Hi, we need our own rover for the inspection crews: a four-wheeled, battery-powered platform that takes a collaborative arm and a standing workstation round plants and yards. We build and repair our own field kit, so our technicians will fix this one on site. They must reach the fuses and motor electronics with the arm still bolted on, and charging should need no tools. Plan on 40 a year, at about 10,000 euros each in parts and labour.

It carries 50 kg in all. The arm's foot has four M8 on a 132 mm circle and two 8 mm dowels 110 mm apart, and should sit no higher than 500 mm. The workstation's foot has four M8 on 104 by 74 mm and is open in the middle. People will lean on the desk: call it 100 N at 1.1 m above the floor. The rover has to pass a 700 mm doorway, turn right round in a 1.2 m corridor, and stay under 90 kg without payload so it can be winched up our van ramp.

Fully loaded it should climb a 25° ramp, do 4.5 km/h on the flat, straddle things 100 mm high, and survive the odd drop off a 100 mm kerb. We use 48 V everywhere; give it 1,600 W of drive. Four hours of stop-and-go work between charges is enough. Dust and drips are normal, so IP42. Anyone must be able to stop it by hand from either side, it must stay put on the ramp if the power goes, and if it quits in a doorway one person has to be able to push it clear.

**Design reasoning**

**What the ramp and the corridor ask of a wheel**

I size for the heaviest allowed case: 90 kg plus 50 kg, or 140 × 9.81 / 4 = 343 N a wheel. On the 25° ramp gravity pulls back with 140 × 9.81 × sin 25° = 580 N. With the centre of mass taken 400 mm up and midway along a 560 mm wheelbase, the downhill pair carries 83 % of the weight. On a 162 mm tyre radius each of those wheels needs 0.83 × 580 / 2 × 0.162 = 39 N m, before rolling resistance.

**Turning on the spot at doorway width**

Steered wheels lose on room. A 324 by 134 mm tyre turning about its own middle sweeps a 351 mm circle, so even at 700 mm overall width only about 215 mm is left between the wheels for body and suspension. It also takes more actuators. Two driven wheels with two castors would need 580 / 2 × 0.162 = 47 N m each on the ramp, and castors are poor at kerbs.

So all four wheels are driven and the rover turns by running its sides at different speeds. The tyres scrub, and wear is the price. With a 464 mm track, friction of 0.8 asks 0.8 × 343 × 560 / 727 = 211 N along each wheel, or 34 N m. The short wheelbase keeps this below the ramp case.

**A drive at each wheel**

One motor a side with chains would save two drives, but the chains would have to follow the suspension and leave the sealed body. Instead a stock 60 mm, 400 W servo motor with a holding brake sits in line with each wheel, on a 41:1 cycloidal reducer.

- Torque: 1.27 × 41 = 52 N m before losses. I count on 41 N m continuous, with the driver limited to 82 N m. The reducer is rated for 50 and 100.
- Brake: 1.5 × 41 = 61.5 N m, against 39 on the ramp.
- Speed: 88 rpm at the wheel gives 5.4 km/h, with the motor at 3,620 of its 4,000 rpm.
- Tilt: scrub gives 0.8 × 343 × 0.162 = 44 N m on the reducer's output bearing, or 89 when two wheels carry everything. It is rated for 140, so the wheel needs no bearing of its own.

A milled 6061 housing ties the reducer to a 7075 upright. Three 8 mm pins carry torque into the rim, and one M10 screw holds the wheel.

**Keeping four wide tyres flat on the floor**

Rigid axles would lift a wheel on uneven ground. A single swinging arm from the inner pivot to the tyre's middle, 196 mm, would tilt the wheel 7° over 25 mm of travel and put a 134 mm tyre on its edge. Two equal 110 mm wishbones, 100 mm apart, keep it upright and shift it sideways by only 110 × (1 − cos 13°) = 2.8 mm. They lie above the motor, so nothing hangs below the drive.

Travel is ±25 mm at about 8 N/mm. Without payload the body rises 50 × 9.81 / 4 / 8 = 15 mm or a little more, which leaves little droop. Whether four wheels stay down then has to be tested; stiffer springs would leave more.

For the kerb, a polyurethane buffer stands above each tyre and meets the deck. It is 15 mm from the wheel's mid-plane, while the outer pivots are 86 mm away, so most of the blow bypasses the wishbones. I estimate 1.5 kN a wheel.

**One accurate block at each end of a welded frame**

Welding pulls a frame out of true, and the pivots can't take that. All inner pivots and upper damper mounts of one axle therefore sit in one milled 6061 tower, bolted and dowelled to a welded bulkhead. The frame is 25.4 by 50.8 mm tube round a 446 by 260 mm bay, with a folded 3 mm tub below.

The workstation plate is screwed through the deck into the rear tower, so the force of someone leaning on the desk goes into the tower and hardly into the deck sheet. The arm's plate is screwed through the deck into the cross tubes. The bumpers are 8 mm bent 5052, each running on under the belly as a skid plate and bolted to the tower's foot, so knocks go mostly into the frame, not into the plastic shell.

**Battery low, electronics under the lids**

The 48 V, 20 Ah, 9 kg pack lies across the tub between the axles. Above it a tray on rubber mounts carries the electronics. The arm covers the middle of the deck, so the four motor drivers stand towards the corners of the bay, under two gasketed lids beside the arm's plate. Each lid has five screws. Two fans with filters move air through the bay.

Charging is through a socket behind the rear hatch, which magnets hold. Changing the battery takes two hex keys: the right flank comes off with six screws and a lamp plug, then a door with four.

**Stopping, holding and pushing**

A mushroom button stands on each side of the deck. Either one drops the drive supply through a safety relay, and the spring-applied brakes close. A separate button opens the brakes while it is held. That takes current, so the last 5 % of charge is kept for it.

**Leads that move with the wheels**

Each motor's power, brake and encoder wires leave the tub through one M16 gland and hang in a free bend that takes the travel. Leads to the end hatches run inside the frame's spars. Most plugs differ by use, and what joins deck and bay is connected through the lid openings.

**Forty a year at 10,000 euros**

The price rules out injection moulds and special motors. Frame and panels are sawn, laser cut, folded and welded. Shell ends and flanks are vacuum-formed ABS, and small shell parts are printed.

One wishbone serves in eight places, and upright, housing and wheel are the same at every corner. Cutting a 246 by 130 mm rim from solid would start from 16.7 kg of aluminium, so the 160 rims a year are sand cast in A356 and then turned.

**Order of building**

Weld and coat the frame, then bolt on the towers. Build each drive at the bench; fit the wishbones and dampers, then hang the drives. Lay the tray's short leads outside, lower it in and lay the looms, then add deck, lids, battery, shell, bumpers and wheels. Each wheel comes off with its one screw.

**Check against the brief**

The model that follows still lacks the changes I ask for below, and all have to be made before I release the rover.

- Doorway: met, 598 mm over the tyres.
- Corridor: to be tested with the payload on. About its own middle the base sweeps a 1.06 m circle at the bumper tips, but a load to the rear shifts the point it turns about, and a payload may overhang.
- Arm's foot: met, 410 mm high, 434 at full droop. Both bolt patterns: met, at 132 and 110 mm, and 104 by 74 mm.
- Payload of 50 kg: met by the springs. All of it on the workstation's plate lowers the rear by another 15 mm, of 25 mm of travel. The arm's pull on its plate's four M6 rivet nuts has to be worked out.
- Mass: estimated at 70 kg; to be weighed.
- Winching: not shown. The rover needs a towing point and a way to keep the brakes open on the rope.
- Leaning: to be tested with the arm stretched out sideways and to the rear, which takes from the margin. The bare rover stands: 100 × 1.1 = 110 N m, against 70 × 9.81 × 0.232 = 159 N m to tip it. To the rear it is 192, and a desk over the axle adds nothing. The springs let the loaded side sink 110 / 0.464 / 2 / 8 = 15 mm, and more under a payload, whose weight leans over too. The arm's safety controller must limit its reach to the side and the rear; how far has to be worked out from its weight and load, with this lean counted in.
- Ramp with 50 kg: to be tested. With the payload over the middle a wheel needs 39 of its 41 N m, before rolling resistance, so the margin is thin. A higher load asks up to 47; how long the motors can give that has to be worked out. With all of it on the workstation's plate the front wheels would lift in a forward climb, so a heavy desk has to stay on the uphill side. A tilt sensor must stop the drive before the nose rises too steeply and allow only a return the way it came, up or down; the angle and the speed in reverse have to be worked out from the desk's weight and height, so that a sudden stop while backing down doesn't tip the rover.
- Speed: met, 5.4 km/h on the flat.
- Straddling 100 mm: met, 122 mm under the drive housings, the lowest place.
- Kerb drop: to be tested, once the damper is worked out. A fall brings 343 × 0.1 = 34 J a wheel, and at 1.5 kN the buffer takes only 1.5² / 2 / 0.4 = 2.8 J.
- 48 V and 1,600 W: met, 4 × 400 W.
- Four hours: to be tested. 90 % of 960 Wh allows a mean of 216 W, arm included.
- IP42: to be tested.
- Access with the arm on: met for the power board's fuses, the main fuse and the four motor drivers. Missed for the contactors and the motion board with its fuses: they lie under the arm's plate, so the arm and the deck must come off. They must trade places with the converters and the computer under the right lid; the tray's layout has to be worked out for it, with longer heavy leads and the plugs of the deck's leads still within reach of the lids. Charging without tools: met.
- Repair on site: met for wheels and battery, with hex keys; missed for a drive, whose lead needs a sealed plug outside the tub.
- Stopping from either side: met, with a button on each. But in reverse the rear brakes alone can slow it at 2 × 61.5 / 0.162 / (140 × 9.81) = 0.55 g, and with all 50 kg on the workstation's plate it tips from 180 / 400 = 0.45 g; the safety relay must let the drivers slow it first. Holding on the ramp: met, 61.5 N m a wheel against 39, as long as a heavy desk is on the uphill side.
- Pushing: missed if the reserve is gone, or if a motor driver or another part of the brakes' supply has failed, because brakes then stay shut. The release button must also feed the brakes from a small battery of its own, past the motor drivers. With charge left, the effort is to be tested. It is also to be tested with a failed driver that short-circuits its motor, because that wheel drags even with its brake open.
- Price: not costed. Bought drives, repeated parts, sheet and tube work, formed shells and cast rims serve it.

design.py (build123d, millimetres) builds the pieces and their assembly, and ends with product, the parts list, where each made piece names the folder of its shop programs. Its other words: bodies: what moves as one, the first standing still; joins: how the copies of a body hold; joints: a tree, each at 0 in the pose drawn; stops: copies that meet at the end of a range; loops: pins that close a linkage; couples: gears, screws, belts and cables; rolls: how it runs on the floor; springs: their two ends; order: each copy with the way it comes from, and how far; show: about six seconds of the product at work; along: threaded on before the wire is fixed; bends: pressed aside as the other moves; carries: the load of its use; yearly: how many are made in a year; spec: the ratings, loads, sizes and flows of such a product; drives: what moves each axis; tools: tool points with their payload; harnesses: wires and cables with their ends, holds and runs, cut to length. Part 1 of 4:

FILE: design.py
"""Four-wheeled, skid-steered rover platform with a double wishbone and a servo drive at each corner. The front faces -Y."""

from functools import cache
from math import atan2, cos, degrees, hypot, pi, radians, sin, sqrt, tan

from build123d import *


def mirrored(half):
    """The corners of an outline that is symmetric about its upright axis."""
    return [*half, *[(-x, *rest) for x, *rest in reversed(half)]]


def grid(x, y):
    return [(sx * x, sy * y) for sx in BOTH for sy in BOTH]


def circle_of(diameter, count, start=0):
    return [(diameter / 2 * cos(radians(start + 360 * k / count)), diameter / 2 * sin(radians(start + 360 * k / count))) for k in range(count)]


# Stock
THIN, SHEET, DECK_T, BUMPER_T, PLATE, THICK_PLATE = 1.9, 3.04, 4.76, 7.94, 9.53, 12.7
TUBE_W, TUBE_H, TUBE_WALL = 25.4, 50.8, 3.175
CLEAR = {3: 3.4, 4: 4.5, 5: 5.5, 6: 6.6, 8: 9, 10: 11}  # ISO 273, medium
PITCH = {3: 0.5, 4: 0.7, 5: 0.8, 6: 1, 8: 1.25, 10: 1.5, 12: 1.5}  # M12 is the fine thread of the glands
SINK = {5: 11.2, 6: 13.5, 8: 18}  # ISO 10642
TAPPED = {5: 14, 6: 17, 8: 18}  # depth of blind threads
DOWEL_D, DOWEL_L = 6, 16  # ISO 2338 m6, pressed into one piece and a slip fit in the other
DOWEL_TIGHT, DOWEL_SLIP = DOWEL_D - 0.02, DOWEL_D + 0.03
DOWEL_SLOT_L = 7.5  # in deck and bulkhead: takes up 0.7 mm either way in the dowels' distance
LEAD_IN, EDGE_BREAK = 0.5, 0.3
HAND_EDGE = 0.4  # chamfer on handled plates that are too long for the tumbler
BOTH = (-1, 1)

# Stance
WHEELBASE, TRACK, TYRE_R = 560, 464, 162
CORNERS = [(sx, sy) for sy in BOTH for sx in BOTH]
CORNER_NAMES = ["front right", "front left", "rear right", "rear left"]
AXLE_Y, WHEEL_X, AXLE_Z = WHEELBASE / 2, TRACK / 2, TYRE_R

# Shell
SHELL_W, SHELL_L, SHELL_TOP, SHELL_BOTTOM, SHELL_WALL = 560, 840, 400, 187, 3
CORNER_R, TOP_BEVEL, SILL_R = 95, 5, 52
SEAM_Y, SEAM = 330, 0.3  # the shell is formed as four panels and a top
SILL_LIP_X, BOND_LAP = 198, 7
ARCH_TOP, ARCH_FOOT_Y, ARCH_LEAN, ARCH_R = 378, 98, 14, 105
NOSE_EDGE = [(44, 199), (164, 310), (282, 379)]
NOSE_KNEE_Z, NOSE_FOOT_Y, NOSE_FOOT_Z, NOSE_R = 297, 347, 199, 70
RECESS_TOP, RECESS_HALF, RECESS_LEAN, RECESS_R, RECESS_DEPTH, RECESS_SLOPE, RECESS_SILL_R, RECESS_BLEND = 286, 57, 17, 14, 12, 33, 42, 4
LENS_L, LENS_H, LENS_R, LENS_Z, LENS_T = 180, 38, 16, 353, 3
HATCH_L, HATCH_H, HATCH_R, HATCH_Z = 184, 40, 18, 357
PANEL_GAP, LEDGE = 0.8, 5
POCKET_DEPTH, SOCKET_HOLE, GASKET_T, GASKET_FREE = 18, 20.2, 2, 3  # open-cell foam of 5 kPa: 8 N against the magnets' 36 N
MAGNET_X, MAGNET_D, MAGNET_T = 28, 10, 3  # 22 N on its end tips the hatch
LAMP_DEPTH, LAMP_ROOM, LAMP_SCREWS, LAMP_WAY = 6, 14, [(s * 76, 0) for s in BOTH], 7
BRACKET_W, BRACKET_L, BRACKET_H, BRACKET_SCREW = 32, 25, 12, 17
FLANK_BRACKETS, CAP_BRACKETS = (-312, -120, 120, 312), (-160, 160)
SILL_SCREWS, CLINCH_HOLE = [(208, s * 25) for s in BOTH], {4: 5.4, 5: 6.4}
NOSE_BLOCK_W, NOSE_BLOCK_Y, NOSE_BLOCK_TOP, NOSE_SCREW_Y = 36, 322, 222, 331
PANEL_HOLE = 7  # lets the plastic panel grow on the deck
SHELL_SCREW_L, SILL_SCREW_L, COLLAR_D, COLLAR_T = 16, 12, 11.8, 1  # ISO 7380-2 M5

# Bumper with its skid plate
BUMPER_Y, BUMPER_LOW, BUMPER_TOP, BUMPER_HALF = 471, 255, 332, 194
WING_L, WING_SWEEP, WING_R, BUMPER_BEND_R = 106, 16, 10, 12
WINDOW_FROM, WINDOW_TO, WINDOW_H_IN, WINDOW_H_OUT, WINDOW_R = 18, 89, 30, 58, 9
SLOT_L, SLOT_H = 266, 23
SKID_W, SKID_Z, SKID_KNEE_Z, SKID_SLOPE, SKID_END_Y = 99, 190, 233, 23, 240

# Wheel; W runs along the axle, outward from the middle of the tyre
LIP_R, LIP_W, LIP_T, LIP_BEVEL, BARREL_R, BARREL_DRAFT = 123, 65, 5, 3, 106, 1.5
BEAD_R, BEAD_W, WELL_R = 116, 54, 112
HUB_FACE_W, HUB_FACE_R, HUB_HOLE, HUB_HOLE_DEPTH = 12, 26, 21, 11
HUB_BACK_W, HUB_BACK_R, HUB_SEAT_W, WHEEL_WASHER = -7, 38, -4, (20, 10.5, 2)
SPOKES, SPOKE_W, SPOKE_DEPTH, SPOKE_ROOT_R, SPOKE_TURN = 12, 12, 12, 35, 2
KNEE_R, KNEE_W, SPOKE_END_W = 81, 50, 48
SPOKE_BACK = [(0, HUB_BACK_W), (HUB_BACK_R, HUB_BACK_W), (HUB_BACK_R + 2, HUB_BACK_W + 8), (KNEE_R + 2, KNEE_W - SPOKE_DEPTH, 12), (WELL_R - 2, SPOKE_END_W - SPOKE_DEPTH)]
SPOKE_FRONT = [(WELL_R - 2, SPOKE_END_W), (KNEE_R, KNEE_W, 16), (SPOKE_ROOT_R - 3, HUB_FACE_W + 2), (0, HUB_FACE_W + 2)]
TREAD_PITCHES, TREAD_DEPTH, SIPE_DEPTH, TREAD_HALF, TREAD_DRAFT = 25, 4, 2, 53, 14
TREAD_CROWN = [(TYRE_R, 51), (TYRE_R - 3, 61), (TYRE_R - 7, 64)]
SHOULDER_R, SIDEWALL_R, SIDEWALL_W = 152, 138, 67
CASING = 5.5
ELL_BLOCK = [(-26, 19), (-35, 9), (-30, -16), (13, -16), (10, -2), (-17, -2), (-21, 17)]
ELL_SIPE = [(-30, 10), (-26, -11), (7, -11), (6, -7), (-22, -7), (-26, 12)]
SHOULDER_BLOCK = [(-72, 17), (-72, -17), (-43, -17), (-36, -7), (-41, 17)]
SHOULDER_SIPE = [(-55, 12), (-55, 8), (-49, 8), (-46, -5), (-48, -8), (-55, -8), (-55, -12), (-46, -12), (-42, -6), (-46, 12)]
SHOULDER_STAGGER, NOTCH_WIDTH, NOTCH_R, NOTCH_W = 11, 5.5, 149, 57.5

# Deck and welded frame
DECK_TOP = SHELL_TOP - SHELL_WALL
DECK_Z = DECK_TOP - DECK_T
DECK_INSET, PANEL_INSET = 8, 9.6
RIVET_NUT_HOLE, RIVET_NUT_HEAD, RIVET_NUT_T, RIVET_NUT_L = 9, 13, 1.5, 24
BAY_GASKET_T = 2.3  # closed-cell foam, squeezed by a third down to the rivet nuts' heads or the lid's washers
FRAME_TOP = DECK_Z - RIVET_NUT_T
FRAME_Z = FRAME_TOP - TUBE_H
BAY_X, BAY_Y = 223, 130  # clear opening of the frame
SIDE_TUBE_X, CROSS_TUBE_Y = BAY_X + TUBE_W / 2, BAY_Y + TUBE_W / 2
CROSS_NUTS, SIDE_NUTS = (-200, -110, -61, 61, 110, 200), (-60, 60)
SPAR_Z, KEEL_Z, CABLE_WAY = FRAME_TOP - TUBE_W / 2, 230, 14
KEEL_VENT, KEEL_VENT_Y, KEEL_PAD, KEEL_PAD_UP = 4, -70, (120, 70, 6), 41
TUB_Z, TUB_BEND_R = SHELL_BOTTOM + SHELL_WALL, 4
FLOOR_Z = TUB_Z + SHEET
GLAND_X, GLAND_UP, GLAND_HOLE, GLAND_GRIP = 40, 131, 16.2, 8.6  # M16 x 1.5, measured up the tub's wall
THIN_GRIP, CHARGE_GRIP, TOWER_WAY = 4, 6.8, 12.5  # glands M12 x 1.5
LAMP_SOCKET_AT, LAMP_SOCKET_HOLE = (-45, 318), 12.2
ARM_MOUNT, ARM_NOTCH, ARM_PCD, ARM_DOWELS = (150, 310, 10), (94, 80, 8), 132, 110  # a notch in each end leaves room for sockets and aerial
DESK_MOUNT, DESK_HOLES = (140, 110, 12), grid(52, 37)
ARM_SCREWS, LID_END_SCREWS, FRAME_SCREWS = (grid(x, CROSS_TUBE_Y) for x in CROSS_NUTS[3:])
ARM_MOUNT_DOWELS = [(s * CROSS_NUTS[3], s * 118) for s in BOTH]
LID_SCREWS = grid(SIDE_TUBE_X, SIDE_NUTS[1]) + LID_END_SCREWS
FRAME_NUTS = FRAME_SCREWS + LID_SCREWS + ARM_SCREWS

# Service lids, one on each side of the arm mount: a T, given by its inner edge and the outer corners of its bar and its stem
LID, LID_OPENING, LID_WASHER = (77, (179, 155), (248, 72)), (88, (168, 118), (220, 58)), (12, 6.4, 1.6)
LID_TAB, LID_TAB_SCREWS = (22, 24, 8), [(s * LID_OPENING[0], 0) for s in BOTH]
LID_Z = DECK_TOP + LID_WASHER[2]
LID_TOP = LID_Z + DECK_T

# Suspension
PIVOT_X, PIVOT_Z, WISHBONE_L, WISHBONE_RISE, SWING = 36, 232, 110, 100, 13  # with the damper shut, the lower wishbone clears the motor by 4 mm
PIVOT_LEVELS = (PIVOT_Z, PIVOT_Z + WISHBONE_RISE)
OUTER_X, TRAVEL = PIVOT_X + WISHBONE_L, WISHBONE_L * sin(radians(SWING))
# An M8 bolt clamps two sleeves against the tower or the upright (145 MPa at 20 N m), and the wishbone's bushes turn on the sleeves.
PIVOT_HOLE, SLEEVE_D, SLEEVE_PLAY, SLEEVE_FLANGE_T = 8.1, 14, 0.04, 2
BUSH_D, BUSH_L, BUSH_FLANGE_D, BUSH_FLANGE_T, END_FLOAT = 16, 12, 22, 1, 0.1
KNUCKLE_W, FORK_GAP, LEG_W, WISHBONE_T, WISHBONE_END_R, WEB_FROM, WEB_TO, FORK_R, FORK_LEAD_IN = 49.8, 52, 14, 22, 10, 18, 29, 6, 1
WISHBONE_W = FORK_GAP + 2 * LEG_W
SLEEVE_L = (WISHBONE_W - KNUCKLE_W) / 2 + BUSH_FLANGE_T + END_FLOAT + SLEEVE_FLANGE_T
PIVOT_GRIP = KNUCKLE_W + 2 * SLEEVE_L
DAMPER_ARM, DAMPER_TOP, EYE_D, EYE_W, EYE_HOLE, EYE_RING_W, EYE_BORE = 83, (80, 374), 20, 24, 8.2, 15, 12
DAMPER_D, DAMPER_BODY_L, DAMPER_ROD_D, PISTON_AT, SEAT_AT, SPACER_D, SPACER_SPIGOT = 24, 84, 10, 54, 34, 15.875, (11.96, 7.6)
DAMPER_STROKE = 40  # of which the wheel's travel uses 36
DAMPER_L, DAMPER_LONG = (hypot(PIVOT_X + DAMPER_ARM * cos(radians(a)) - DAMPER_TOP[0], DAMPER_TOP[1] - PIVOT_Z - DAMPER_ARM * sin(radians(a))) for a in (0, -SWING))
# The springs hold the wishbones level under the 50 kg payload; unladen, the body stands 17 mm higher.
SPRING_D, SPRING_WIRE, SPRING_COILS, SPRING_FREE, SPRING_FITTED = 37, 4.5, 8, 100, DAMPER_L - 2 * SEAT_AT  # 8 N/mm at the wheel
SPACER_L = FORK_GAP / 2 - END_FLOAT - SPACER_SPIGOT[1]
TOWER_Z, TOWER_HALF, TOWER_WING_Z, TOWER_WING_X = SKID_Z + BUMPER_T, 47, 356, 92
TOWER_WINDOW, TOWER_WINDOW_Z, CLEVIS_X, CLEVIS_R = (44, 124, 10), 294, 60, 8.5
LOW_BOLTS, HIGH_BOLTS, TOWER_DOWELS = (mirrored([at]) for at in ((35, 267), (39, 372), (35, 285)))
TOWER_BOLTS = LOW_BOLTS + HIGH_BOLTS
TOWER_NUT_H, TOWER_NUT_FLANGE_D, TOWER_NUT_FLANGE_T = 8, 17.9, 1.2  # DIN 6923 M8
WAY_RING_BORE, O_RING_CORD, WAY_RING_SEAT = 16, 2, (20.5, 1.5)  # an O-ring seals the cable way against the bulkhead
TOWER_SCREWS, SKID_SCREWS = grid(22, 14), grid(18, 13)
# Bump beam and bulkhead clamp the tower between them and hold the deck down on both sides of each buffer: 155 MPa at 1.5 kN.
BEAM_X, BEAM_FOOT_Z, BEAM_NECK_Z, BEAM_SCREW_X, BEAM_Y = 248, 362, 374, 240, (KNUCKLE_W + PLATE) / 2
BEAM_END = [(TOWER_WING_X, BEAM_FOOT_Z, 20), (132, BEAM_NECK_Z, 20), (BEAM_X, BEAM_NECK_Z, 3), (BEAM_X, DECK_Z)]
BEAM_SCREWS = [(x, s * AXLE_Y + y) for s in BOTH for x, y in grid(BEAM_SCREW_X, BEAM_Y)]
BULKHEAD = mirrored([(22, 199, 3), (22, 254, 5), (47, 254, 5), (47, 294, 5), (22, 304, 10), (22, 354, 5), (47, 354, 5), (60, BEAM_FOOT_Z, 10), *BEAM_END])
BULKHEAD_Y = AXLE_Y - KNUCKLE_W / 2 - PLATE
SPAR_L = BULKHEAD_Y - BAY_Y - TUBE_W

# Upright, and the bump buffer above the tyre
UPRIGHT_T, UPRIGHT_TOP, UPRIGHT_NECK_Z, UPRIGHT_HEAD_W, FOOT_W = 22, 360, 212, 42, 100
UPRIGHT_X = OUTER_X + UPRIGHT_T / 2
UPRIGHT_WINDOW, GROOVE_DEPTH, HOUSING_BOLT_SINK = (26, 70, 10), 2, (11, 7)
BUFFER_X, BUFFER_ARM_Z, BUFFER_ARM_W, BUFFER_ARM_SCREW = 247, 345, 37, 11
HEEL_L, HEEL_T = 40, 10  # a heel under the buffer arm gives its screws their lever
BUFFER_SCREW_AT = BUFFER_ARM_Z + THICK_PLATE / 2 - AXLE_Z
GROOVE_AT, GROOVE_W = BUFFER_SCREW_AT - HEEL_T / 2, THICK_PLATE + HEEL_T + 0.2
CUP_D, CUP_Z, CUP_RIM_D, CUP_RIM_T, CUP_BORE, CUP_PLAY = 28, 331, 31, 3, 24, 0.04
LUG_L, LUG_W, LUG_SCREW, SLIT = 27, 16, 22, 1.5
BUFFER_D, BUFFER_H, BUFFER_SQUEEZE, BUFFER_THREAD_L = 20, 20, 2, 14  # 400 N/mm: a laden drop of 100 mm puts 1.5 kN on it, and the damper would shut at 2.9
BUFFER_Z = round(DECK_Z - TRAVEL - BUFFER_H + BUFFER_SQUEEZE, 1)

# Wheel drive; places along the axle are measured from the middle of the rover
MOTOR_SIDE, MOTOR_R, MOTOR_END_X, MOTOR_X = 60, 6, 57, 171  # a stock motor with its brake is 114 long
MOTOR_PILOT, MOTOR_SHAFT, MOTOR_SHAFT_L, MOTOR_SCREWS, KEY = 50, 14, 30, circle_of(70, 4, 45), 5  # 60 mm servo flange
ENCODER_L, BRAKE_L, MOTOR_FLANGE_T, MOTOR_LEAD_X, MOTOR_LEAD_OUT, MOTOR_PLAY = 30, 16, 7, 112, 40, 1
RATIO, REDUCER_D, REDUCER_PILOT, REDUCER_SCREWS = 41, 74, 59, circle_of(66.5, 8, 22.5)  # size 70 cycloidal unit
ADAPTER_X, REDUCER_SPLIT_X, REDUCER_FACE_X, REDUCER_END_X = 181, 203, 210, 218
OUTPUT_D, OUTPUT_PILOT, OUTPUT_SCREWS = 50, 22, circle_of(40, 6)
HOUSING_W, HOUSING_H, HOUSING_R, HOUSING_FLARE = 126, 66, 8, (54, 30)
HOUSING_L, HOUSING_BARREL = REDUCER_END_X - UPRIGHT_X, 80  # the barrel stands 7 mm proud to take the reducer
HOUSING_DRAINS, DRAIN_D = [(s * 47, HOUSING_L - 5 - 6 * k) for s in BOTH for k in range(3)], 3
HOUSING_BOLTS, HOUSING_DOWELS = grid(41, 23), mirrored([(44, 0)])
HOUSING_POCKET, HOUSING_POCKET_AT, HOUSING_POCKET_DEPTH = (12, 56, 5), 46.5, 22
HUB_FLANGE_D, HUB_X, HUB_SPIGOT_L, HUB_SCREW_SINK = 56, WHEEL_X + HUB_SEAT_W, 4, (9.2, 5.5)
HUB_FLANGE_T = HUB_X - REDUCER_END_X
DRIVE_PINS, DRIVE_PIN_D, DRIVE_PIN_L, DRIVE_PIN_HOLE = circle_of(42, 3, 30), 8, 18, 9

# Battery and electronics tray; the battery slides through a door behind the right flank and plugs itself into its dock
BATTERY, BATTERY_HANDLE, BATTERY_PLAY = (380, 160, 75), (33, 120, 24, 10), 2
DOCK, DOCK_NOSE, DOCK_TOP, DOCK_LEAD_X = (31, 108, 44), (14, 64, 22), 295, 214
DOCK_X, DOCK_PLUS_Y, DOCK_MINUS_Y, DOCK_CHARGE_Y = BAY_X - DOCK[0], 7, 23, 42
DOCK_CONTACTS, CONTACT_D, CONTACT_L = [(y, 0) for y in (-18, 0, 18)], 6, 26  # plus, minus and charge
GUIDE_L, GUIDE_X, GUIDE_T, GUIDE_H, GUIDE_LEDGE, GUIDE_LEAD_IN = 140, 125, 13, 22, 16, 3
BATTERY_Z = FLOOR_Z + GUIDE_T
BATTERY_MIDDLE, BATTERY_TOP = BATTERY_Z + BATTERY[2] / 2, BATTERY_Z + BATTERY[2]
DOOR_Z, DOOR_SCREWS, BATTERY_PAD, PAD_FREE = (191.5, 296), mirrored([(95, 228), (104, 280)]), (100, 40, 4), 10
DOOR_X, DOCK_SCREWS = BAY_X + SHEET + RIVET_NUT_T, [(y, BATTERY_MIDDLE + z) for y, z in grid(44, 13)]
BEARER_W, BEARER_Z = 30, BATTERY_TOP + BATTERY_PLAY
BEARER_TOP = BEARER_Z + SHEET
MOUNT_X, MOUNT_Y, MOUNT_D, MOUNT_H, MOUNT_THREAD = 178, 70, 15, 15, 4
MOUNTS = grid(MOUNT_X, MOUNT_Y)
TRAY_X, TRAY_Y, TRAY_FLANGE = 202, 116, 15
TRAY_TOP = BEARER_TOP + MOUNT_H + SHEET
# One fan blows in through a filter behind the left flank, the other out on the right: 15 m3/h and the skin carry 115 W off at 14 K.
FAN, FAN_T, FAN_PITCH, FAN_BORE, FAN_AT, FILTER_T = 40, 15, 32, 36, (87, 318), 6

# Bought units on the tray: length, width, height, the place of one of two opposite screws, and where they stand
UNIT_FOOT = 3
DRIVER, DRIVERS = (78, 46, 24, (33, 17)), [(x * 129, y * 87) for y in BOTH for x in BOTH]
CONTACTOR, CONTACTORS, CONTACTOR_STUD = (54, 38, 40, (22, 13)), [(48, s * 26) for s in BOTH], 10
CONVERTER, CONVERTERS = (62, 54, 24, (26, 21)), [(-99, s * 30) for s in BOTH]
COMPUTER, COMPUTER_AT = (60, 104, 30, (25, 42)), (-170, 0)
SAFETY, SAFETY_AT = (56, 116, 22, (23, 45)), (-25, 6)
FUSE, FUSE_AT, FUSE_STUD = (30, 38, 14, (10, 13)), (183, -5), 12
LOGIC, LOGIC_AT, LOGIC_SOCKET = (52, 40, 20, (21, 15)), (0, -90), 15
UNITS = [*[(DRIVER, at) for at in DRIVERS], *[(CONTACTOR, at) for at in CONTACTORS], *[(CONVERTER, at) for at in CONVERTERS],
         (COMPUTER, COMPUTER_AT), (SAFETY, SAFETY_AT), (FUSE, FUSE_AT), (LOGIC, LOGIC_AT)]
UNIT_SCREWS = [(x + s * unit[3][0], y + s * unit[3][1]) for unit, (x, y) in UNITS for s in BOTH]
DRIVER_SOCKET, PHASE_SOCKET, CONVERTER_SOCKET, SAFETY_SOCKET, COIL_SOCKET, STUD_L = 22, 9, 19, 48, (-20, 6), 10
COMPUTER_SOCKET, CAN_SOCKET, AERIAL_SOCKET = 34, (-20, -20), (20, -20)
LINK_W, LINK_PITCH, LUG_T = 12, 2 * (CONTACTORS[1][1] - CONTACTOR_STUD), 1

# Boards: size, place, screws
BOARD_T, BOARD_R, BOARD_HOLE, BOARD_UP = 1.6, 2, 3.2, 30
POWER_BOARD, POWER_AT, POWER_SCREWS = (78, 124), (126, 0), grid(34.5, 57.5)
HEAVY_TERMINALS, HEAVY_TERMINAL_W, HEAVY_TERMINAL_H = [(28, -21), (11, -21), (-22, 20), (28, 21)], 10, 6.5  # on the power board
TERMINAL_PIN, TERMINAL_PITCH, TERMINAL_HOLE, TERMINAL_THREAD = (1.1, 1.1, 2.5), 4.435, 1.85, 6  # REDCUBE THR terminal, M5
TERMINAL_SCREW_L, TERMINAL_WASHER_D, TERMINAL_WASHER_T = 8, 8.8, 1.6  # M5 with a DIN 7980 washer
MOTION_BOARD, MOTION_AT, MOTION_SCREWS = (76, 110), (-25, -14), grid(33.5, 50.5)
LAMP_BOARD, LAMP_LEAD = (160, 18), (40, -4.5)
TIE_MOUNT_H, SIDE_TIES = 4.5, [(-1, 45, 372), (1, 45, 372), (-1, -45, 372)]
CROSS_TIES = [*[(s, x, 351) for s in BOTH for x in (50, -45)], (1, 50, 378), (-1, -45, 378), (1, 135, 378), (-1, -90, 358), (1, -95, 368)]
LACING_L, LACING_W, LACING_UP, LACING_POSTS = 340, 10, 60, [(-135, 0), (81, 0)]
TRAY_NUTS = UNIT_SCREWS + LACING_POSTS

# Switches, sockets and aerial in the deck
STOPS, STOP_HOLE, STOP_DEEP, STOP_SOCKET = [(s * 205, 105) for s in BOTH], 22.3, 47, (0, -19, -32)  # IEC 60947-5-1
ISOLATOR_AT, ISOLATOR_DEEP, ISOLATOR_STUD = (200, -105), 36, 11
BUTTONS, BUTTON_HOLE, BUTTON_DEEP = [(-208, -88), (-196, -114)], 16.2, 28  # reset and brake release
OUTLETS, AERIAL_AT, AERIAL_STUD = [(x, 96) for x in (-31, 0, 31)], (0, -100), 12  # data, 24 and 12 V, 48 V for the arm
STOP_CLEARANCE, ISOLATOR_CLEARANCE, BUTTON_CLEARANCE, SOCKET_BACK = 42, 34, 21, 8.5


ON_BASE = (Align.CENTER, Align.CENTER, Align.MIN)
HANGING = (Align.CENTER, Align.CENTER, Align.MAX)
HALVES = [Rot(0, 0, 180), Rot(0, 0, 0)]


def outline(corners, plane=Plane.XY):
    """A closed outline; a corner with a third number is rounded to that radius."""
    with BuildSketch(plane) as shape:
        with BuildLine():
            Polyline(*[corner[:2] for corner in corners], close=True)
        make_face()
        for x, y, radius in (corner for corner in corners if len(corner) == 3):
            fillet(shape.vertices().sort_by_distance((x, y, 0))[0], radius)
    return shape.sketch


def pad(width, height, radius, plane=Plane.XY, at=(0, 0), grow=0):
    """A rectangle with round corners, larger all round by grow."""
    with BuildSketch(plane) as shape:
        with Locations(at):
            RectangleRounded(width + 2 * grow, height + 2 * grow, radius + grow)
    return shape.sketch


def rims(builder, diameter):
    """The round edges of that diameter."""
    return builder.edges().filter_by(GeomType.CIRCLE).filter_by(lambda edge: abs(2 * edge.radius - diameter) < 0.001)


def cut_edges(plate, thickness):
    """The edges of a bent plate where its two sides meet the cut faces."""
    def is_square(edge):
        first, second = (face.normal_at(edge @ 0.5) for face in plate.faces() if edge in face.edges())
        return abs(first.dot(second)) < 0.1

    return [edge for edge in plate.edges() if abs(edge.length - thickness) > 0.01 and is_square(edge)]


def dowel_slot(dowels):
    """The first of two dowels locates in a round hole; the second only clocks, in this slot, which points at the first."""
    (x0, y0), (x1, y1) = dowels
    with BuildSketch() as slot, Locations((x1, y1)):
        SlotOverall(DOWEL_SLOT_L, DOWEL_SLIP, rotation=degrees(atan2(y1 - y0, x1 - x0)))
    return slot.sketch


def sleeve(outside, bore, length):
    with BuildPart() as ring:
        Cylinder(outside / 2, length, align=ON_BASE)
        Hole(bore / 2)
    return ring.part


def shell_plan(z, inset):
    return pad(SHELL_W, SHELL_L, CORNER_R, Plane.XY.offset(z), grow=-inset)


def sill_section(half_width, radius, inset):
    return outline(mirrored([(half_width - inset, SHELL_BOTTOM + inset, radius - inset), (half_width - inset, SHELL_TOP + 10)]), Plane.XZ)


def recess_outline(x, grow, radius):
    top, foot = RECESS_TOP + grow, SHELL_BOTTOM - 10
    half = RECESS_HALF + grow * tan(radians(45 - RECESS_LEAN / 2))
    return outline(mirrored([(half + (top - foot) * tan(radians(RECESS_LEAN)), foot), (half, top, radius)]), Plane.YZ.offset(x))


def flank_body(inset, run_out=0):
    """The solid side of the shell, with its recess, drawn in by inset; run_out lengthens it beyond the trim lines."""
    side, rise = SHELL_W / 2 - inset, TOP_BEVEL + 10 + run_out
    bevel_z, back = SHELL_TOP - TOP_BEVEL - inset * tan(pi / 8), SILL_LIP_X - run_out
    slope, shift = tan(radians(RECESS_SLOPE)), inset * tan(radians(45 - RECESS_SLOPE / 2))
    with BuildPart() as recess:
        loft([recess_outline(side - depth, shift - depth * slope, RECESS_R + inset) for depth in (-2, SILL_R + 4)])
        extrude(sill_section(SHELL_W / 2 - RECESS_DEPTH, RECESS_SILL_R, inset), AXLE_Y, both=True, mode=Mode.SUBTRACT)
        floor = {edge for face in recess.faces() if face.geom_type != GeomType.BSPLINE and side - SILL_R - 3 < face.center().X < side - RECESS_DEPTH + 0.01 for edge in face.edges()}
        walls = {edge for face in recess.faces().filter_by(GeomType.BSPLINE) for edge in face.edges()}
        fillet(floor & walls, RECESS_BLEND + inset)
    with BuildPart() as body:
        section = [(back, SHELL_BOTTOM + inset), (side, SHELL_BOTTOM + inset, SILL_R - inset), (side, bevel_z), (side - rise, bevel_z + rise), (back, bevel_z + rise + run_out)]
        extrude(outline(section, Plane.XZ), SEAM_Y + 3 * run_out, both=True)
        add(recess.part, mode=Mode.SUBTRACT)
    return body.part


def flank_trim():
    knee_y, end = ARCH_FOOT_Y + (ARCH_TOP - SHELL_BOTTOM) * tan(radians(ARCH_LEAN)), SEAM_Y - SEAM
    return mirrored([(ARCH_FOOT_Y, SHELL_BOTTOM), (knee_y, ARCH_TOP, ARCH_R), (end, ARCH_TOP), (end, SHELL_TOP)])


def make_flank():
    face = Plane.YZ.offset(SHELL_W / 2)
    with BuildPart() as flank:
        add(flank_body(0))
        add(flank_body(SHELL_WALL), mode=Mode.SUBTRACT)
        extrude(outline(flank_trim(), face), SHELL_W / 2, both=True, mode=Mode.INTERSECT)
        extrude(pad(LENS_L, LENS_H, LENS_R, face, (0, LENS_Z), PANEL_GAP), -SHELL_WALL, mode=Mode.SUBTRACT)
        with Locations(*[(x, y, TUB_Z) for x, y in SILL_SCREWS]):
            Hole(CLEAR[5] / 2, SHELL_WALL)
    return flank.part


def cap_body(inset, run_out=0):
    """The solid end of the shell, with its sloping nose, drawn in by inset; run_out lengthens it beyond the trim lines."""
    end, rise = SHELL_L / 2 - inset, TOP_BEVEL + 10 + 8 * run_out
    lean = atan2(SHELL_L / 2 - NOSE_FOOT_Y, NOSE_KNEE_Z - NOSE_FOOT_Z)
    top, back, knee = SHELL_TOP - TOP_BEVEL - inset * tan(pi / 8) + rise, SEAM_Y - run_out / 4, NOSE_KNEE_Z + inset * tan(lean / 2)
    foot = knee - (end - back) / tan(lean)
    with BuildPart() as body:
        extrude(shell_plan(foot, inset), top - foot)
        chamfer(body.edges().group_by(Axis.Z)[-1], rise)
        extrude(outline([(back, foot), (end, knee, NOSE_R - inset), (end, top), (back, top)], Plane.YZ), SHELL_W, both=True, mode=Mode.INTERSECT)
    return body.part


def cap_trim(plane=Plane.XY):
    with BuildSketch(plane) as trim:
        with BuildLine():
            ThreePointArc(*NOSE_EDGE)
            Polyline(NOSE_EDGE[-1], (NOSE_EDGE[-1][0], SHELL_TOP), (0, SHELL_TOP), (0, NOSE_FOOT_Z), NOSE_EDGE[0])
        make_face()
        mirror(about=Plane.YZ)
    return trim.sketch


def make_end_cap():
    face = Plane.XZ.offset(-SHELL_L / 2)
    with BuildPart() as cap:
        add(cap_body(0))
        add(cap_body(SHELL_WALL), mode=Mode.SUBTRACT)
        extrude(cap_trim(face), SHELL_L / 2, both=True, mode=Mode.INTERSECT)
        extrude(pad(HATCH_L, HATCH_H, HATCH_R, face, (0, HATCH_Z), PANEL_GAP), SHELL_WALL, mode=Mode.SUBTRACT)
    return cap.part


def make_lamp_housing():
    """A closed tub, bonded behind the flank: the bonded lens seals the board in, and the lead is potted in its way out"""
    size, flare = (LENS_L, LENS_H, LENS_R), BOND_LAP + LEDGE - 2
    with BuildPart() as housing:
        extrude(pad(*size, grow=2 - LEDGE), LAMP_ROOM + 2)
        extrude(pad(*size, grow=BOND_LAP), 1)
        loft([pad(*size, Plane.XY.offset(1 + step), grow=BOND_LAP - step) for step in (0, flare)])
        extrude(pad(*size, grow=-LEDGE), LAMP_ROOM, mode=Mode.SUBTRACT)
        with Locations(*[(x, y, LAMP_DEPTH) for x, y in LAMP_SCREWS]):
            Cylinder(4, LAMP_ROOM - LAMP_DEPTH, align=ON_BASE)
            Cylinder(1.15, LAMP_ROOM + 0.6 - LAMP_DEPTH, align=ON_BASE, mode=Mode.SUBTRACT)
        with Locations((LAMP_LEAD[0], -LAMP_LEAD[1])):
            Hole(LAMP_WAY / 2)
    return housing.part


def make_hatch_pocket():
    """Bonded behind the end cap; carries the gasket, two magnets and a socket"""
    size = (HATCH_L, HATCH_H, HATCH_R)
    with BuildPart() as pocket:
        extrude(pad(*size, grow=2 - LEDGE), POCKET_DEPTH + SHELL_WALL)
        flare = BOND_LAP + LEDGE - 2
        extrude(pad(*size, grow=BOND_LAP), GASKET_T + 1)
        loft([pad(*size, Plane.XY.offset(GASKET_T + 1 + step), grow=BOND_LAP - step) for step in (0, flare)])
        extrude(pad(*size, grow=PANEL_GAP), GASKET_T, mode=Mode.SUBTRACT)
        extrude(pad(*size, grow=-LEDGE), POCKET_DEPTH, mode=Mode.SUBTRACT)
        with Locations(*[(s * MAGNET_X, 0, MAGNET_T) for s in BOTH]):
            Cylinder(MAGNET_D / 2 + 2.5, POCKET_DEPTH - MAGNET_T, align=ON_BASE)
            Cylinder(MAGNET_D / 2 + 0.1, MAGNET_T, align=ON_BASE, mode=Mode.SUBTRACT)
        Hole(SOCKET_HOLE / 2)
    return pocket.part


def make_shell_bracket():
    """Bonded to a panel with its back, at x = 0, and screwed up against the deck"""
    with BuildPart() as bracket:
        extrude(outline([(0, BRACKET_W / 2), (0, -BRACKET_W / 2), (-BRACKET_L, -8, 6), (-BRACKET_L, 8, 6)]), BRACKET_H, dir=(0, 0, -1))
        with Locations((-BRACKET_SCREW, 0)):
            Hole(3)  # heat-set insert M5
    return bracket.part


def nose_inside_y(z):
    lean = atan2(SHELL_L / 2 - NOSE_FOOT_Y, NOSE_KNEE_Z - NOSE_FOOT_Z)
    return NOSE_FOOT_Y + (z - NOSE_FOOT_Z) * tan(lean) - SHELL_WALL / cos(lean)


def make_nose_block():
    """Bonded into the foot of the end cap and screwed down to the skid plate"""
    section = [(NOSE_BLOCK_Y, TOWER_Z), *[(nose_inside_y(z), z) for z in (TOWER_Z, NOSE_BLOCK_TOP)], (NOSE_BLOCK_Y, NOSE_BLOCK_TOP)]
    with BuildPart() as block:
        extrude(outline(section, Plane.YZ), NOSE_BLOCK_W / 2, both=True)
        with Locations((0, NOSE_SCREW_Y, TOWER_Z)):
            Hole(3, 10)  # heat-set insert M5
    return block.part


def make_lens():
    with BuildPart() as lens:
        extrude(pad(LENS_L, LENS_H, LENS_R), LENS_T)
    return lens.part


def make_hatch():
    """Two magnets hold it; pressed at one end it rocks over the nearer magnet and lifts at the other."""
    with BuildPart() as hatch:
        extrude(pad(HATCH_L, HATCH_H, HATCH_R), SHEET)
    return hatch.part


def make_hatch_gasket():
    with BuildPart() as gasket:
        extrude(pad(HATCH_L, HATCH_H, HATCH_R, grow=-1), GASKET_FREE)
        extrude(pad(HATCH_L, HATCH_H, HATCH_R, grow=-LEDGE), GASKET_FREE, mode=Mode.SUBTRACT)
    return gasket.part


def wing_window(plane=Plane.XY):
    """Measured along the wing from its crease, about the bumper's middle height."""
    return outline([(WINDOW_FROM, -WINDOW_H_IN / 2, WINDOW_R), (WINDOW_TO, -WINDOW_H_OUT / 2, WINDOW_R), (WINDOW_TO, WINDOW_H_OUT / 2, WINDOW_R), (WINDOW_FROM, WINDOW_H_IN / 2, WINDOW_R)], plane)


def make_bumper():
    t, inner, outer = BUMPER_T, BUMPER_BEND_R, BUMPER_BEND_R + BUMPER_T
    sweep, slope = radians(WING_SWEEP), radians(SKID_SLOPE)
    height, middle = BUMPER_TOP - BUMPER_LOW, (BUMPER_TOP + BUMPER_LOW) / 2
    tip_x, tip_y = BUMPER_HALF + WING_L * cos(sweep), BUMPER_Y - WING_L * sin(sweep)
    heel_y = BUMPER_Y - (SKID_KNEE_Z - SKID_Z) / tan(slope)
    with BuildPart() as bumper:
        plan = [(0, BUMPER_Y), (BUMPER_HALF, BUMPER_Y, outer), (tip_x, tip_y), (tip_x - t * sin(sweep), tip_y - t * cos(sweep)), (BUMPER_HALF - t * tan(sweep / 2), BUMPER_Y - t, inner), (0, BUMPER_Y - t)]
        extrude(outline(plan, Plane.XY.offset(middle)), height / 2, both=True)
        fillet([edge for edge in bumper.edges() if edge.center().X > tip_x - t and abs(edge.length - t) < 0.01], WING_R)
        wing = Plane((BUMPER_HALF, BUMPER_Y, middle), x_dir=(cos(sweep), -sin(sweep), 0), z_dir=(sin(sweep), cos(sweep), 0))
        extrude(wing_window(wing), 2 * t, both=True, mode=Mode.SUBTRACT)
        mirror(about=Plane.YZ)
        tongue = [(BUMPER_Y, BUMPER_LOW), (BUMPER_Y, SKID_KNEE_Z, outer), (heel_y, SKID_Z, outer), (SKID_END_Y, SKID_Z), (SKID_END_Y, SKID_Z + t),
                  (heel_y - t * tan(slope / 2), SKID_Z + t, inner), (BUMPER_Y - t, SKID_KNEE_Z + t * tan(pi / 4 - slope / 2), inner), (BUMPER_Y - t, BUMPER_LOW)]
        extrude(outline(tongue, Plane.YZ), SKID_W / 2, both=True)
        with BuildSketch(Plane.XZ.offset(-BUMPER_Y)), Locations((0, middle)):
            SlotOverall(SLOT_L, SLOT_H)
        extrude(amount=t, mode=Mode.SUBTRACT)
        chamfer(cut_edges(bumper.part, t), HAND_EDGE)
        with Locations(*[Location((x, AXLE_Y + y, SKID_Z), (180, 0, 0)) for x, y in SKID_SCREWS]):
            CounterSinkHole(CLEAR[8] / 2, SINK[8] / 2, t, 90)
        with Locations(Location((0, NOSE_SCREW_Y, SKID_Z), (180, 0, 0))):
            CounterSinkHole(CLEAR[5] / 2, SINK[5] / 2, t, 90)
    return bumper.part


def barrel_radius(w):
    """The bore of the rim widens with the casting's draft on both sides of the spokes."""
    return BARREL_R + abs(w - SPOKE_END_W) * tan(radians(BARREL_DRAFT))


def spoke_gap(w):
    """The opening between two spokes at the level w; it narrows inward with the draft."""
    half = SPOKE_W / 2 + (KNEE_W - w) * tan(radians(BARREL_DRAFT))
    angle = pi / SPOKES
    tip, reach = half / sin(angle), LIP_R
    centre = (SPOKE_ROOT_R - SPOKE_W / 2) / (1 - sin(angle))
    return outline([(tip, 0, (centre - tip) * sin(angle)), (reach, -(reach - tip) * tan(angle)), (reach, (reach - tip) * tan(angle))], Plane.XY.offset(w))


@cache
def spider():
    """Hub and dished spokes, as cast. Every second gap runs into the hub's face, which leaves six U-shaped pairs."""
    with BuildPart() as gap:
        loft([spoke_gap(HUB_BACK_W - 1), spoke_gap(KNEE_W + 1)])
    with BuildPart() as star:
        revolve(outline([*SPOKE_BACK, *SPOKE_FRONT], Plane.XZ))
        with BuildSketch(Plane.XY.offset(HUB_FACE_W)):
            Circle(SPOKE_ROOT_R + 2)
            with PolarLocations(HUB_FACE_R + 16, SPOKES // 2):
                Circle(16, mode=Mode.SUBTRACT)
        extrude(amount=10, mode=Mode.SUBTRACT)
        with PolarLocations(0, SPOKES):
            add(gap.part, mode=Mode.SUBTRACT)
    return star.part


def rim_outside():
    """Lip, bead seat and well of the rim from the outer lip to the middle, as (radius, w)."""
    return [(LIP_R - 1, LIP_W), (LIP_R, LIP_W - 1), (LIP_R, LIP_W - LIP_T), (BEAD_R, LIP_W - LIP_T), (BEAD_R, BEAD_W - 4), (WELL_R, BEAD_W - 14)]


def make_rim():
    with BuildPart() as rim:
        inner, outer = ([(barrel_radius(s * (LIP_W - LIP_BEVEL)) + step, s * (LIP_W - LIP_BEVEL + step)) for step in (0, LIP_BEVEL)] for s in BOTH)
        bore = [*reversed(inner), (BARREL_R, SPOKE_END_W), *outer]
        revolve(outline([*rim_outside(), *[(r, -w) for r, w in reversed(rim_outside())], *bore], Plane.XZ))
        add(spider())
        with Locations((0, 0, HUB_FACE_W)):
            CounterBoreHole(CLEAR[10] / 2, HUB_HOLE / 2, HUB_HOLE_DEPTH)
        with Locations((0, 0, HUB_SEAT_W)):
            Cylinder(HUB_FLANGE_D / 2, 5, align=HANGING, mode=Mode.SUBTRACT)
            with Locations(*DRIVE_PINS):
                Cylinder(DRIVE_PIN_D / 2 + 0.05, DRIVE_PIN_HOLE, align=ON_BASE, mode=Mode.SUBTRACT)
        chamfer(rims(rim, HUB_FLANGE_D).sort_by(Axis.Z)[0], LEAD_IN)
    return rim.part


def drafted(corners, plane, start, end):
    """A prism that narrows from one level to another by the tread's draft; the outline holds at half the tread's depth."""
    with BuildPart() as prism:
        with BuildSketch():
            add(outline(corners))
            offset(amount=abs(start + TREAD_DEPTH / 2) * tan(radians(TREAD_DRAFT)), kind=Kind.INTERSECTION)
        extrude(amount=abs(end - start), taper=TREAD_DRAFT)
        if end < start:
            mirror(about=Plane.XY, mode=Mode.REPLACE)
    return plane.offset(start) * prism.part


def tread_pitch():
    """One pitch of the tread: two interlocking L-blocks and two shoulder blocks, each with its sipe."""
    crown = [*[(r, -w) for r, w in reversed(TREAD_CROWN)], *TREAD_CROWN]
    edge, root = TREAD_CROWN[-1][1], SHOULDER_R - 1
    with BuildPart() as blocks:
        for s in BOTH:
            for block, sipe, shift in ((ELL_BLOCK, ELL_SIPE, 0), (SHOULDER_BLOCK, SHOULDER_SIPE, SHOULDER_STAGGER)):
                way = Vector(1, 0, 0).rotate(Axis.Z, s * degrees(shift / TYRE_R))
                tangent = Plane(way * TYRE_R, x_dir=(0, 0, s), z_dir=way)
                add(drafted(block, tangent, root - 1.5 - TYRE_R, 0.5))
                add(drafted(sipe, tangent, 1, -SIPE_DEPTH), mode=Mode.SUBTRACT)
        revolve(outline([*crown, (root, edge), (root, -edge)], Plane.XZ), mode=Mode.INTERSECT)
    return blocks.part


def casing_section():
    """The casing under the tread, filled down to the bead seat."""
    base = TYRE_R - TREAD_DEPTH
    with BuildSketch(Plane.XZ) as section:
        with BuildLine():
            shoulder, heel = (SHOULDER_R, LIP_W), (LIP_R + 2, LIP_W - 1)
            Polyline((base, 0), (base, TREAD_HALF), shoulder)
            ThreePointArc(shoulder, (SIDEWALL_R, SIDEWALL_W), heel)
            Polyline(heel, (LIP_R, LIP_W - LIP_T), (BEAD_R, LIP_W - LIP_T), (BEAD_R, 0), (base, 0))
        make_face()
        mirror(about=Plane.XZ)
    return section.sketch


def make_tyre_core():
    """A ring of polyurethane foam makes the tyre puncture-proof"""
    crown = TYRE_R - TREAD_DEPTH - CASING
    half = [*reversed(rim_outside()[-2:]), (BEAD_R, BEAD_W), (crown - 1, BEAD_W, 10)]
    with BuildPart() as core:
        revolve(outline([*half, (crown, 0), *[(r, -w, *rest) for r, w, *rest in reversed(half)]], Plane.XZ))
    return core.part


@cache
def tyre_outside():
    pitch = tread_pitch()
    with BuildPart() as tyre:
        revolve(casing_section())
        with PolarLocations(0, TREAD_PITCHES):
            add(pitch)
        for s in BOTH:
            with Locations((0, 0, s * (NOTCH_W + 10))), PolarLocations(NOTCH_R + 10, 2 * TREAD_PITCHES, s * degrees(SHOULDER_STAGGER / TYRE_R)):
                Box(20, NOTCH_WIDTH, 20, mode=Mode.SUBTRACT)
    return tyre.part


def make_tyre():
    with BuildPart() as tyre:
        add(tyre_outside())
        add(make_tyre_core(), mode=Mode.SUBTRACT)
    return tyre.part


def bracket_places():
    side = [Pos(SHELL_W / 2 - SHELL_WALL, y, DECK_Z) for y in FLANK_BRACKETS]
    end = [Pos(x, SHELL_L / 2 - SHELL_WALL, DECK_Z) * Rot(0, 0, 90) for x in CAP_BRACKETS]
    return [half * place for places in (side, end) for half in HALVES for place in places]


def shell_screws():
    return [tuple((place * Pos(-BRACKET_SCREW, 0)).position)[:2] for place in bracket_places()]


def tee(shape, grow=0):
    inner, ((bar_x, bar_y), (stem_x, stem_y)) = shape[0] - grow, ((x + grow, y + grow) for x, y in shape[1:])
    half = [(stem_x, stem_y, 10 + grow), (bar_x, stem_y, 10 - grow), (bar_x, bar_y, 10 + grow), (inner, bar_y, 10 + grow)]
    return outline([*[(x, -y, radius) for x, y, radius in reversed(half)], *half])


def make_top_panel():
    with BuildPart() as panel:
        extrude(shell_plan(0, PANEL_INSET), SHELL_WALL)
        for half in HALVES:
            extrude(half * tee(LID, PANEL_GAP), SHELL_WALL, mode=Mode.SUBTRACT)
        Box(LID[0] + LID[1][0], 2 * (LID[1][1] + PANEL_GAP), 2 * SHELL_WALL, mode=Mode.SUBTRACT)
        extrude(pad(*DESK_MOUNT, at=(0, AXLE_Y), grow=PANEL_GAP), SHELL_WALL, mode=Mode.SUBTRACT)
        for places, diameter in ((STOPS, STOP_CLEARANCE), ([ISOLATOR_AT], ISOLATOR_CLEARANCE), (BUTTONS, BUTTON_CLEARANCE), (shell_screws(), PANEL_HOLE)):
            with Locations(*places):
                Hole(diameter / 2)
    return panel.part


def sunk_deck_screws():
    return {6: [*FRAME_SCREWS, *[(x, y - AXLE_Y) for x, y in TOWER_SCREWS]], 5: BEAM_SCREWS}


def mount_screws():
    return [*ARM_SCREWS, *LID_SCREWS, *[(x, y + AXLE_Y) for x, y in TOWER_SCREWS]]


def make_deck():
    with BuildPart() as deck:
        with BuildSketch():
            add(shell_plan(0, DECK_INSET))
            for half, tab in zip(HALVES, LID_TAB_SCREWS):
                add(half * tee(LID_OPENING), mode=Mode.SUBTRACT)
                add(pad(*LID_TAB, at=tab))
        extrude(amount=DECK_T)
        for places, diameter in ((shell_screws(), CLEAR[5]), (mount_screws(), CLEAR[6]), ([*STOPS, ISOLATOR_AT], STOP_HOLE), ([*OUTLETS, AERIAL_AT], SOCKET_HOLE),
                                 (BUTTONS, BUTTON_HOLE), (ARM_MOUNT_DOWELS[:1], DOWEL_SLIP), (LID_TAB_SCREWS, CLINCH_HOLE[5])):
            with Locations(*places):
                Hole(diameter / 2)
        extrude(dowel_slot(ARM_MOUNT_DOWELS), DECK_T, mode=Mode.SUBTRACT)
        for size, places in sunk_deck_screws().items():
            with Locations(*[(x, y, DECK_T) for x, y in places]):
                CounterSinkHole(CLEAR[size] / 2, SINK[size] / 2, counter_sink_angle=90)
    return deck.part


def lid_holes():
    return [at for at in LID_SCREWS + LID_TAB_SCREWS if at[0] > 0]


def make_service_lid():
    with BuildPart() as lid:
        extrude(tee(LID), DECK_T)
        chamfer(lid.edges().filter_by(Plane.XY), HAND_EDGE)
        with Locations(*lid_holes()[:-1]):
            Hole(CLEAR[6] / 2)
        with Locations(lid_holes()[-1]):
            Hole(CLEAR[5] / 2)
    return lid.part


def make_lid_gasket():
    """Its holes keep the washers that the lid is screwed down on"""
    with BuildPart() as gasket:
        extrude(tee(LID, -1), BAY_GASKET_T)
        extrude(tee(LID_OPENING, 2), BAY_GASKET_T, mode=Mode.SUBTRACT)
        extrude(pad(*LID_TAB, at=LID_TAB_SCREWS[1], grow=-1.5), BAY_GASKET_T)
        with Locations(*lid_holes()):
            Hole(LID_WASHER[0] / 2)
    return gasket.part


def make_arm_mount():
    with BuildPart() as mount:
        extrude(pad(*ARM_MOUNT), THICK_PLATE)
        for s in BOTH:
            extrude(pad(ARM_NOTCH[0], ARM_MOUNT[1], ARM_NOTCH[2], at=(0, s * (ARM_NOTCH[1] + ARM_MOUNT[1] / 2))), THICK_PLATE, mode=Mode.SUBTRACT)
        chamfer(mount.edges().filter_by(Plane.XY), HAND_EDGE)
        with Locations(*ARM_MOUNT_DOWELS):
            Hole(DOWEL_TIGHT / 2)
        with Locations(*ARM_SCREWS):
            Hole(CLEAR[6] / 2)
        with Locations(*circle_of(ARM_PCD, 4, 45), *circle_of(ARM_DOWELS, 2)):
            Hole(4)  # four M8 and two 8 H7 for a collaborative arm's base
        chamfer(rims(mount, DOWEL_TIGHT) + rims(mount, 8), HAND_EDGE)
    return mount.part


def make_workstation_mount():
    with BuildPart() as mount:
        extrude(pad(*DESK_MOUNT), THICK_PLATE)
        with Locations(*TOWER_SCREWS):
            Hole(CLEAR[6] / 2)
        with Locations(*DESK_HOLES):
            Hole(4)  # M8
    return mount.part

def frame_tube(inside, nuts):
    """An upright tube along X with mitred ends, its short side toward -Y, drilled on top for rivet nuts."""
    outside = inside + TUBE_W
    with BuildPart() as tube:
        extrude(outline(mirrored([(inside, -TUBE_W / 2), (outside, TUBE_W / 2)])), TUBE_H / 2, both=True)
        Box(2 * outside, TUBE_W - 2 * TUBE_WALL, TUBE_H - 2 * TUBE_WALL, mode=Mode.SUBTRACT)
        with Locations(*[(x, 0, TUBE_H / 2) for x in nuts]):
            Hole(RIVET_NUT_HOLE / 2, 2 * TUBE_WALL)
    return tube.part


def make_cross_tube():
    with BuildPart() as tube:
        add(frame_tube(BAY_X, CROSS_NUTS))
        with Locations(Plane.XZ), Locations((0, (TUBE_H - TUBE_W) / 2)):
            Hole(CABLE_WAY / 2)
    return tube.part


def make_side_tube():
    return frame_tube(BAY_Y, SIDE_NUTS)


def tub_wall_y(z, out=0):
    """The outside of the tub's leaning wall, or a face that stands off it by out."""
    return ARCH_FOOT_Y + (z - TUB_Z) * tan(radians(ARCH_LEAN)) + out / cos(radians(ARCH_LEAN))


def make_spar():
    with BuildPart() as spar:
        with BuildSketch(Plane.XZ):
            Rectangle(TUBE_H, TUBE_W)
            Rectangle(TUBE_H - 2 * TUBE_WALL, TUBE_W - 2 * TUBE_WALL, mode=Mode.SUBTRACT)
        extrude(amount=SPAR_L)
    return spar.part


def make_keel():
    low, high = (tub_wall_y(KEEL_Z + s * TUBE_H / 2, BUMPER_T) - BULKHEAD_Y for s in BOTH)
    with BuildPart() as keel:
        extrude(outline([(low, -TUBE_H / 2), (0, -TUBE_H / 2), (0, TUBE_H / 2), (high, TUBE_H / 2)], Plane.YZ), TUBE_W / 2, both=True)
        Box(TUBE_W - 2 * TUBE_WALL, -2 * low, TUBE_H - 2 * TUBE_WALL, mode=Mode.SUBTRACT)
        with Locations((0, KEEL_VENT_Y, -TUBE_H / 2)):
            Hole(KEEL_VENT / 2, 2 * TUBE_WALL)
    return keel.part


def make_keel_pad():
    """Spreads the keel's pull along the fold of the tub's floor"""
    with BuildPart() as plate:
        extrude(pad(*KEEL_PAD), BUMPER_T)
    return plate.part


def beam_plate(corners, holes):
    """A plate across the rover, tapped in its top edge for the deck."""
    with BuildPart() as plate:
        extrude(outline(corners), PLATE, dir=(0, 0, 1))
        for places, diameter in holes:
            with Locations(*places):
                Hole(diameter / 2)
        with Locations(Plane.XZ.offset(-DECK_Z)), Locations(*mirrored([(BEAM_SCREW_X, PLATE / 2)])):
            Hole(2.5)  # M5
    return plate.part


def make_bulkhead():
    with BuildPart() as bulkhead:
        add(beam_plate(BULKHEAD, [(TOWER_BOLTS, CLEAR[8]), (TOWER_DOWELS[:1], DOWEL_SLIP), (mirrored([DAMPER_TOP]), EYE_HOLE), ([(0, SPAR_Z)], CABLE_WAY)]))
        extrude(dowel_slot(TOWER_DOWELS), PLATE, mode=Mode.SUBTRACT)
    return bulkhead.part


def make_bump_beam():
    return beam_plate(mirrored(BEAM_END), [(HIGH_BOLTS + mirrored([DAMPER_TOP]), EYE_HOLE), ([(0, SPAR_Z)], 12)])  # gland M12 x 1.5


def wall_plane(x, end, up):
    """On the outside of the tub's leaning wall, facing out."""
    lean = radians(ARCH_LEAN)
    return Plane((x, end * (ARCH_FOOT_Y + up * sin(lean)), TUB_Z + up * cos(lean)), x_dir=(1, 0, 0), z_dir=(0, end * cos(lean), -sin(lean)))


def gland_plane(sx, sy):
    return wall_plane(sx * GLAND_X, sy, GLAND_UP)


def make_tub():
    lean = radians(ARCH_LEAN)
    top = FRAME_Z - SHEET * sin(lean)
    half = [(ARCH_FOOT_Y, TUB_Z, TUB_BEND_R + SHEET), (tub_wall_y(top), top), (tub_wall_y(top) - SHEET * cos(lean), FRAME_Z),
            (ARCH_FOOT_Y - SHEET * tan(pi / 4 - lean / 2), FLOOR_Z, TUB_BEND_R)]
    with BuildPart() as tub:
        extrude(outline(mirrored(half), Plane.YZ), BAY_X, both=True)
        with Locations(*[gland_plane(*corner) for corner in CORNERS]):
            Hole(GLAND_HOLE / 2, 2 * SHEET)
        with Locations(Plane.XY.offset(FLOOR_Z)), Locations(*grid(*SILL_SCREWS[1])):
            Hole(CLINCH_HOLE[5] / 2, SHEET)
    return tub.part


def battery_window():
    return pad(BATTERY[1], BATTERY[2], 0.5, at=(0, BATTERY_MIDDLE), grow=BATTERY_PLAY)


def fan_screws():
    return [(FAN_AT[0] + x, FAN_AT[1] + y) for x, y in grid(FAN_PITCH / 2, FAN_PITCH / 2)]


def tub_end_plate(screws, hole):
    with BuildPart() as end:
        extrude(outline(mirrored([(ARCH_FOOT_Y, TUB_Z, TUB_BEND_R + SHEET), (tub_wall_y(FRAME_Z), FRAME_Z)])), SHEET, dir=(0, 0, 1))
        for places, diameter in (([LAMP_SOCKET_AT], LAMP_SOCKET_HOLE), ([FAN_AT], FAN_BORE), (fan_screws(), CLEAR[3]), (screws, hole)):
            with Locations(*places):
                Hole(diameter / 2)
    return end.part


def make_tub_end():
    with BuildPart() as end:
        add(tub_end_plate(DOOR_SCREWS, RIVET_NUT_HOLE))
        extrude(battery_window(), SHEET, mode=Mode.SUBTRACT)
    return end.part


def make_dock_end():
    return tub_end_plate(DOCK_SCREWS, CLEAR[5])


def door_plate(thickness, holes):
    with BuildPart() as plate:
        extrude(outline(mirrored([(tub_wall_y(z, -1), z, 6) for z in DOOR_Z])), thickness, dir=(0, 0, 1))
        with Locations(*DOOR_SCREWS):
            Hole(holes / 2)
    return plate.part


def make_battery_door():
    return door_plate(DECK_T, CLEAR[6])


def make_door_gasket():
    with BuildPart() as gasket:
        add(door_plate(BAY_GASKET_T, RIVET_NUT_HEAD + 1))
        extrude(battery_window(), BAY_GASKET_T, mode=Mode.SUBTRACT)
    return gasket.part


def make_deck_gasket():
    with BuildPart() as gasket:
        with BuildSketch():
            RectangleRounded(2 * (BAY_X + TUBE_W), 2 * (BAY_Y + TUBE_W), 3)
            RectangleRounded(2 * BAY_X + 2, 2 * BAY_Y + 2, 3, mode=Mode.SUBTRACT)
            with Locations(*FRAME_NUTS):
                Circle(RIVET_NUT_HEAD / 2 + 0.5, mode=Mode.SUBTRACT)
        extrude(amount=BAY_GASKET_T)
    return gasket.part


def tower_outline(plane=Plane.XY):
    half = [(TOWER_HALF - 12, TOWER_Z), (TOWER_HALF, TOWER_Z + 12), (TOWER_HALF, TOWER_WING_Z, 9), (TOWER_WING_X, TOWER_WING_Z + 8, 10), (TOWER_WING_X, DECK_Z)]
    return outline(mirrored(half), plane)


def clevis(side):
    return pad(60, EYE_W + END_FLOAT, CLEVIS_R, Plane.XY.offset(TOWER_WING_Z), (side * (CLEVIS_X + 30), 0))


def make_axle_tower():
    with BuildPart() as tower:
        extrude(tower_outline(Plane.XZ), KNUCKLE_W / 2, both=True)
        extrude(pad(*TOWER_WINDOW, Plane.XZ, (0, TOWER_WINDOW_Z)), KNUCKLE_W, both=True, mode=Mode.SUBTRACT)
        for s in BOTH:
            extrude(clevis(s), DECK_Z - TOWER_WING_Z, mode=Mode.SUBTRACT)
        pivots = mirrored([(PIVOT_X, z) for z in PIVOT_LEVELS])
        for places, diameter in ((pivots, PIVOT_HOLE), (mirrored([DAMPER_TOP]), EYE_HOLE), (TOWER_BOLTS, CLEAR[8]), ([(0, SPAR_Z)], TOWER_WAY)):
            with Locations(Plane.XZ), Locations(*places):
                Hole(diameter / 2)
        with Locations(Plane.XZ.offset(KNUCKLE_W / 2)):
            with Locations((0, SPAR_Z)):
                Hole(WAY_RING_SEAT[0] / 2, WAY_RING_SEAT[1])
            with Locations(*TOWER_DOWELS):
                Hole(DOWEL_TIGHT / 2, DOWEL_L / 2 + 1)
        chamfer(rims(tower, TOWER_WAY).sort_by(Axis.Y)[:1], LEAD_IN)
        chamfer(rims(tower, PIVOT_HOLE), EDGE_BREAK)
        with Locations(*[(x, y, DECK_Z) for x, y in TOWER_SCREWS]):
            Hole(3, TAPPED[6])
        with Locations(*[(x, y, TOWER_Z) for x, y in SKID_SCREWS]):
            Hole(4, TAPPED[8])
    return tower.part


def wishbone_plan():
    """An H, with a lead-in at the mouth of each fork."""
    inner, outer, gap = -WISHBONE_T / 2, WISHBONE_L + WISHBONE_T / 2, FORK_GAP / 2
    half = [(WEB_TO, gap, FORK_R), (outer - 3 * FORK_LEAD_IN, gap), (outer, gap + FORK_LEAD_IN), (outer, WISHBONE_W / 2),
            (inner, WISHBONE_W / 2), (inner, gap + FORK_LEAD_IN), (inner + 3 * FORK_LEAD_IN, gap), (WEB_FROM, gap, FORK_R)]
    return outline([*half, *[(x, -y, *rest) for x, y, *rest in reversed(half)]])


def make_wishbone():
    """Upper and lower are alike; the damper stands on the middle hole of the lower one."""
    with BuildPart() as wishbone:
        extrude(pad(WISHBONE_L + WISHBONE_T, WISHBONE_T, WISHBONE_END_R, Plane.XZ, (WISHBONE_L / 2, 0)), WISHBONE_W / 2, both=True)
        extrude(wishbone_plan(), WISHBONE_T, both=True, mode=Mode.INTERSECT)
        with Locations(Plane.XZ):
            with Locations((0, 0), (WISHBONE_L, 0)):
                Hole(BUSH_D / 2)
            with Locations((DAMPER_ARM, 0)):
                Hole(EYE_HOLE / 2)
        chamfer([edge for edge in rims(wishbone, BUSH_D) if abs(edge.center().Y) > FORK_GAP / 2 + 1], LEAD_IN)
    return wishbone.part
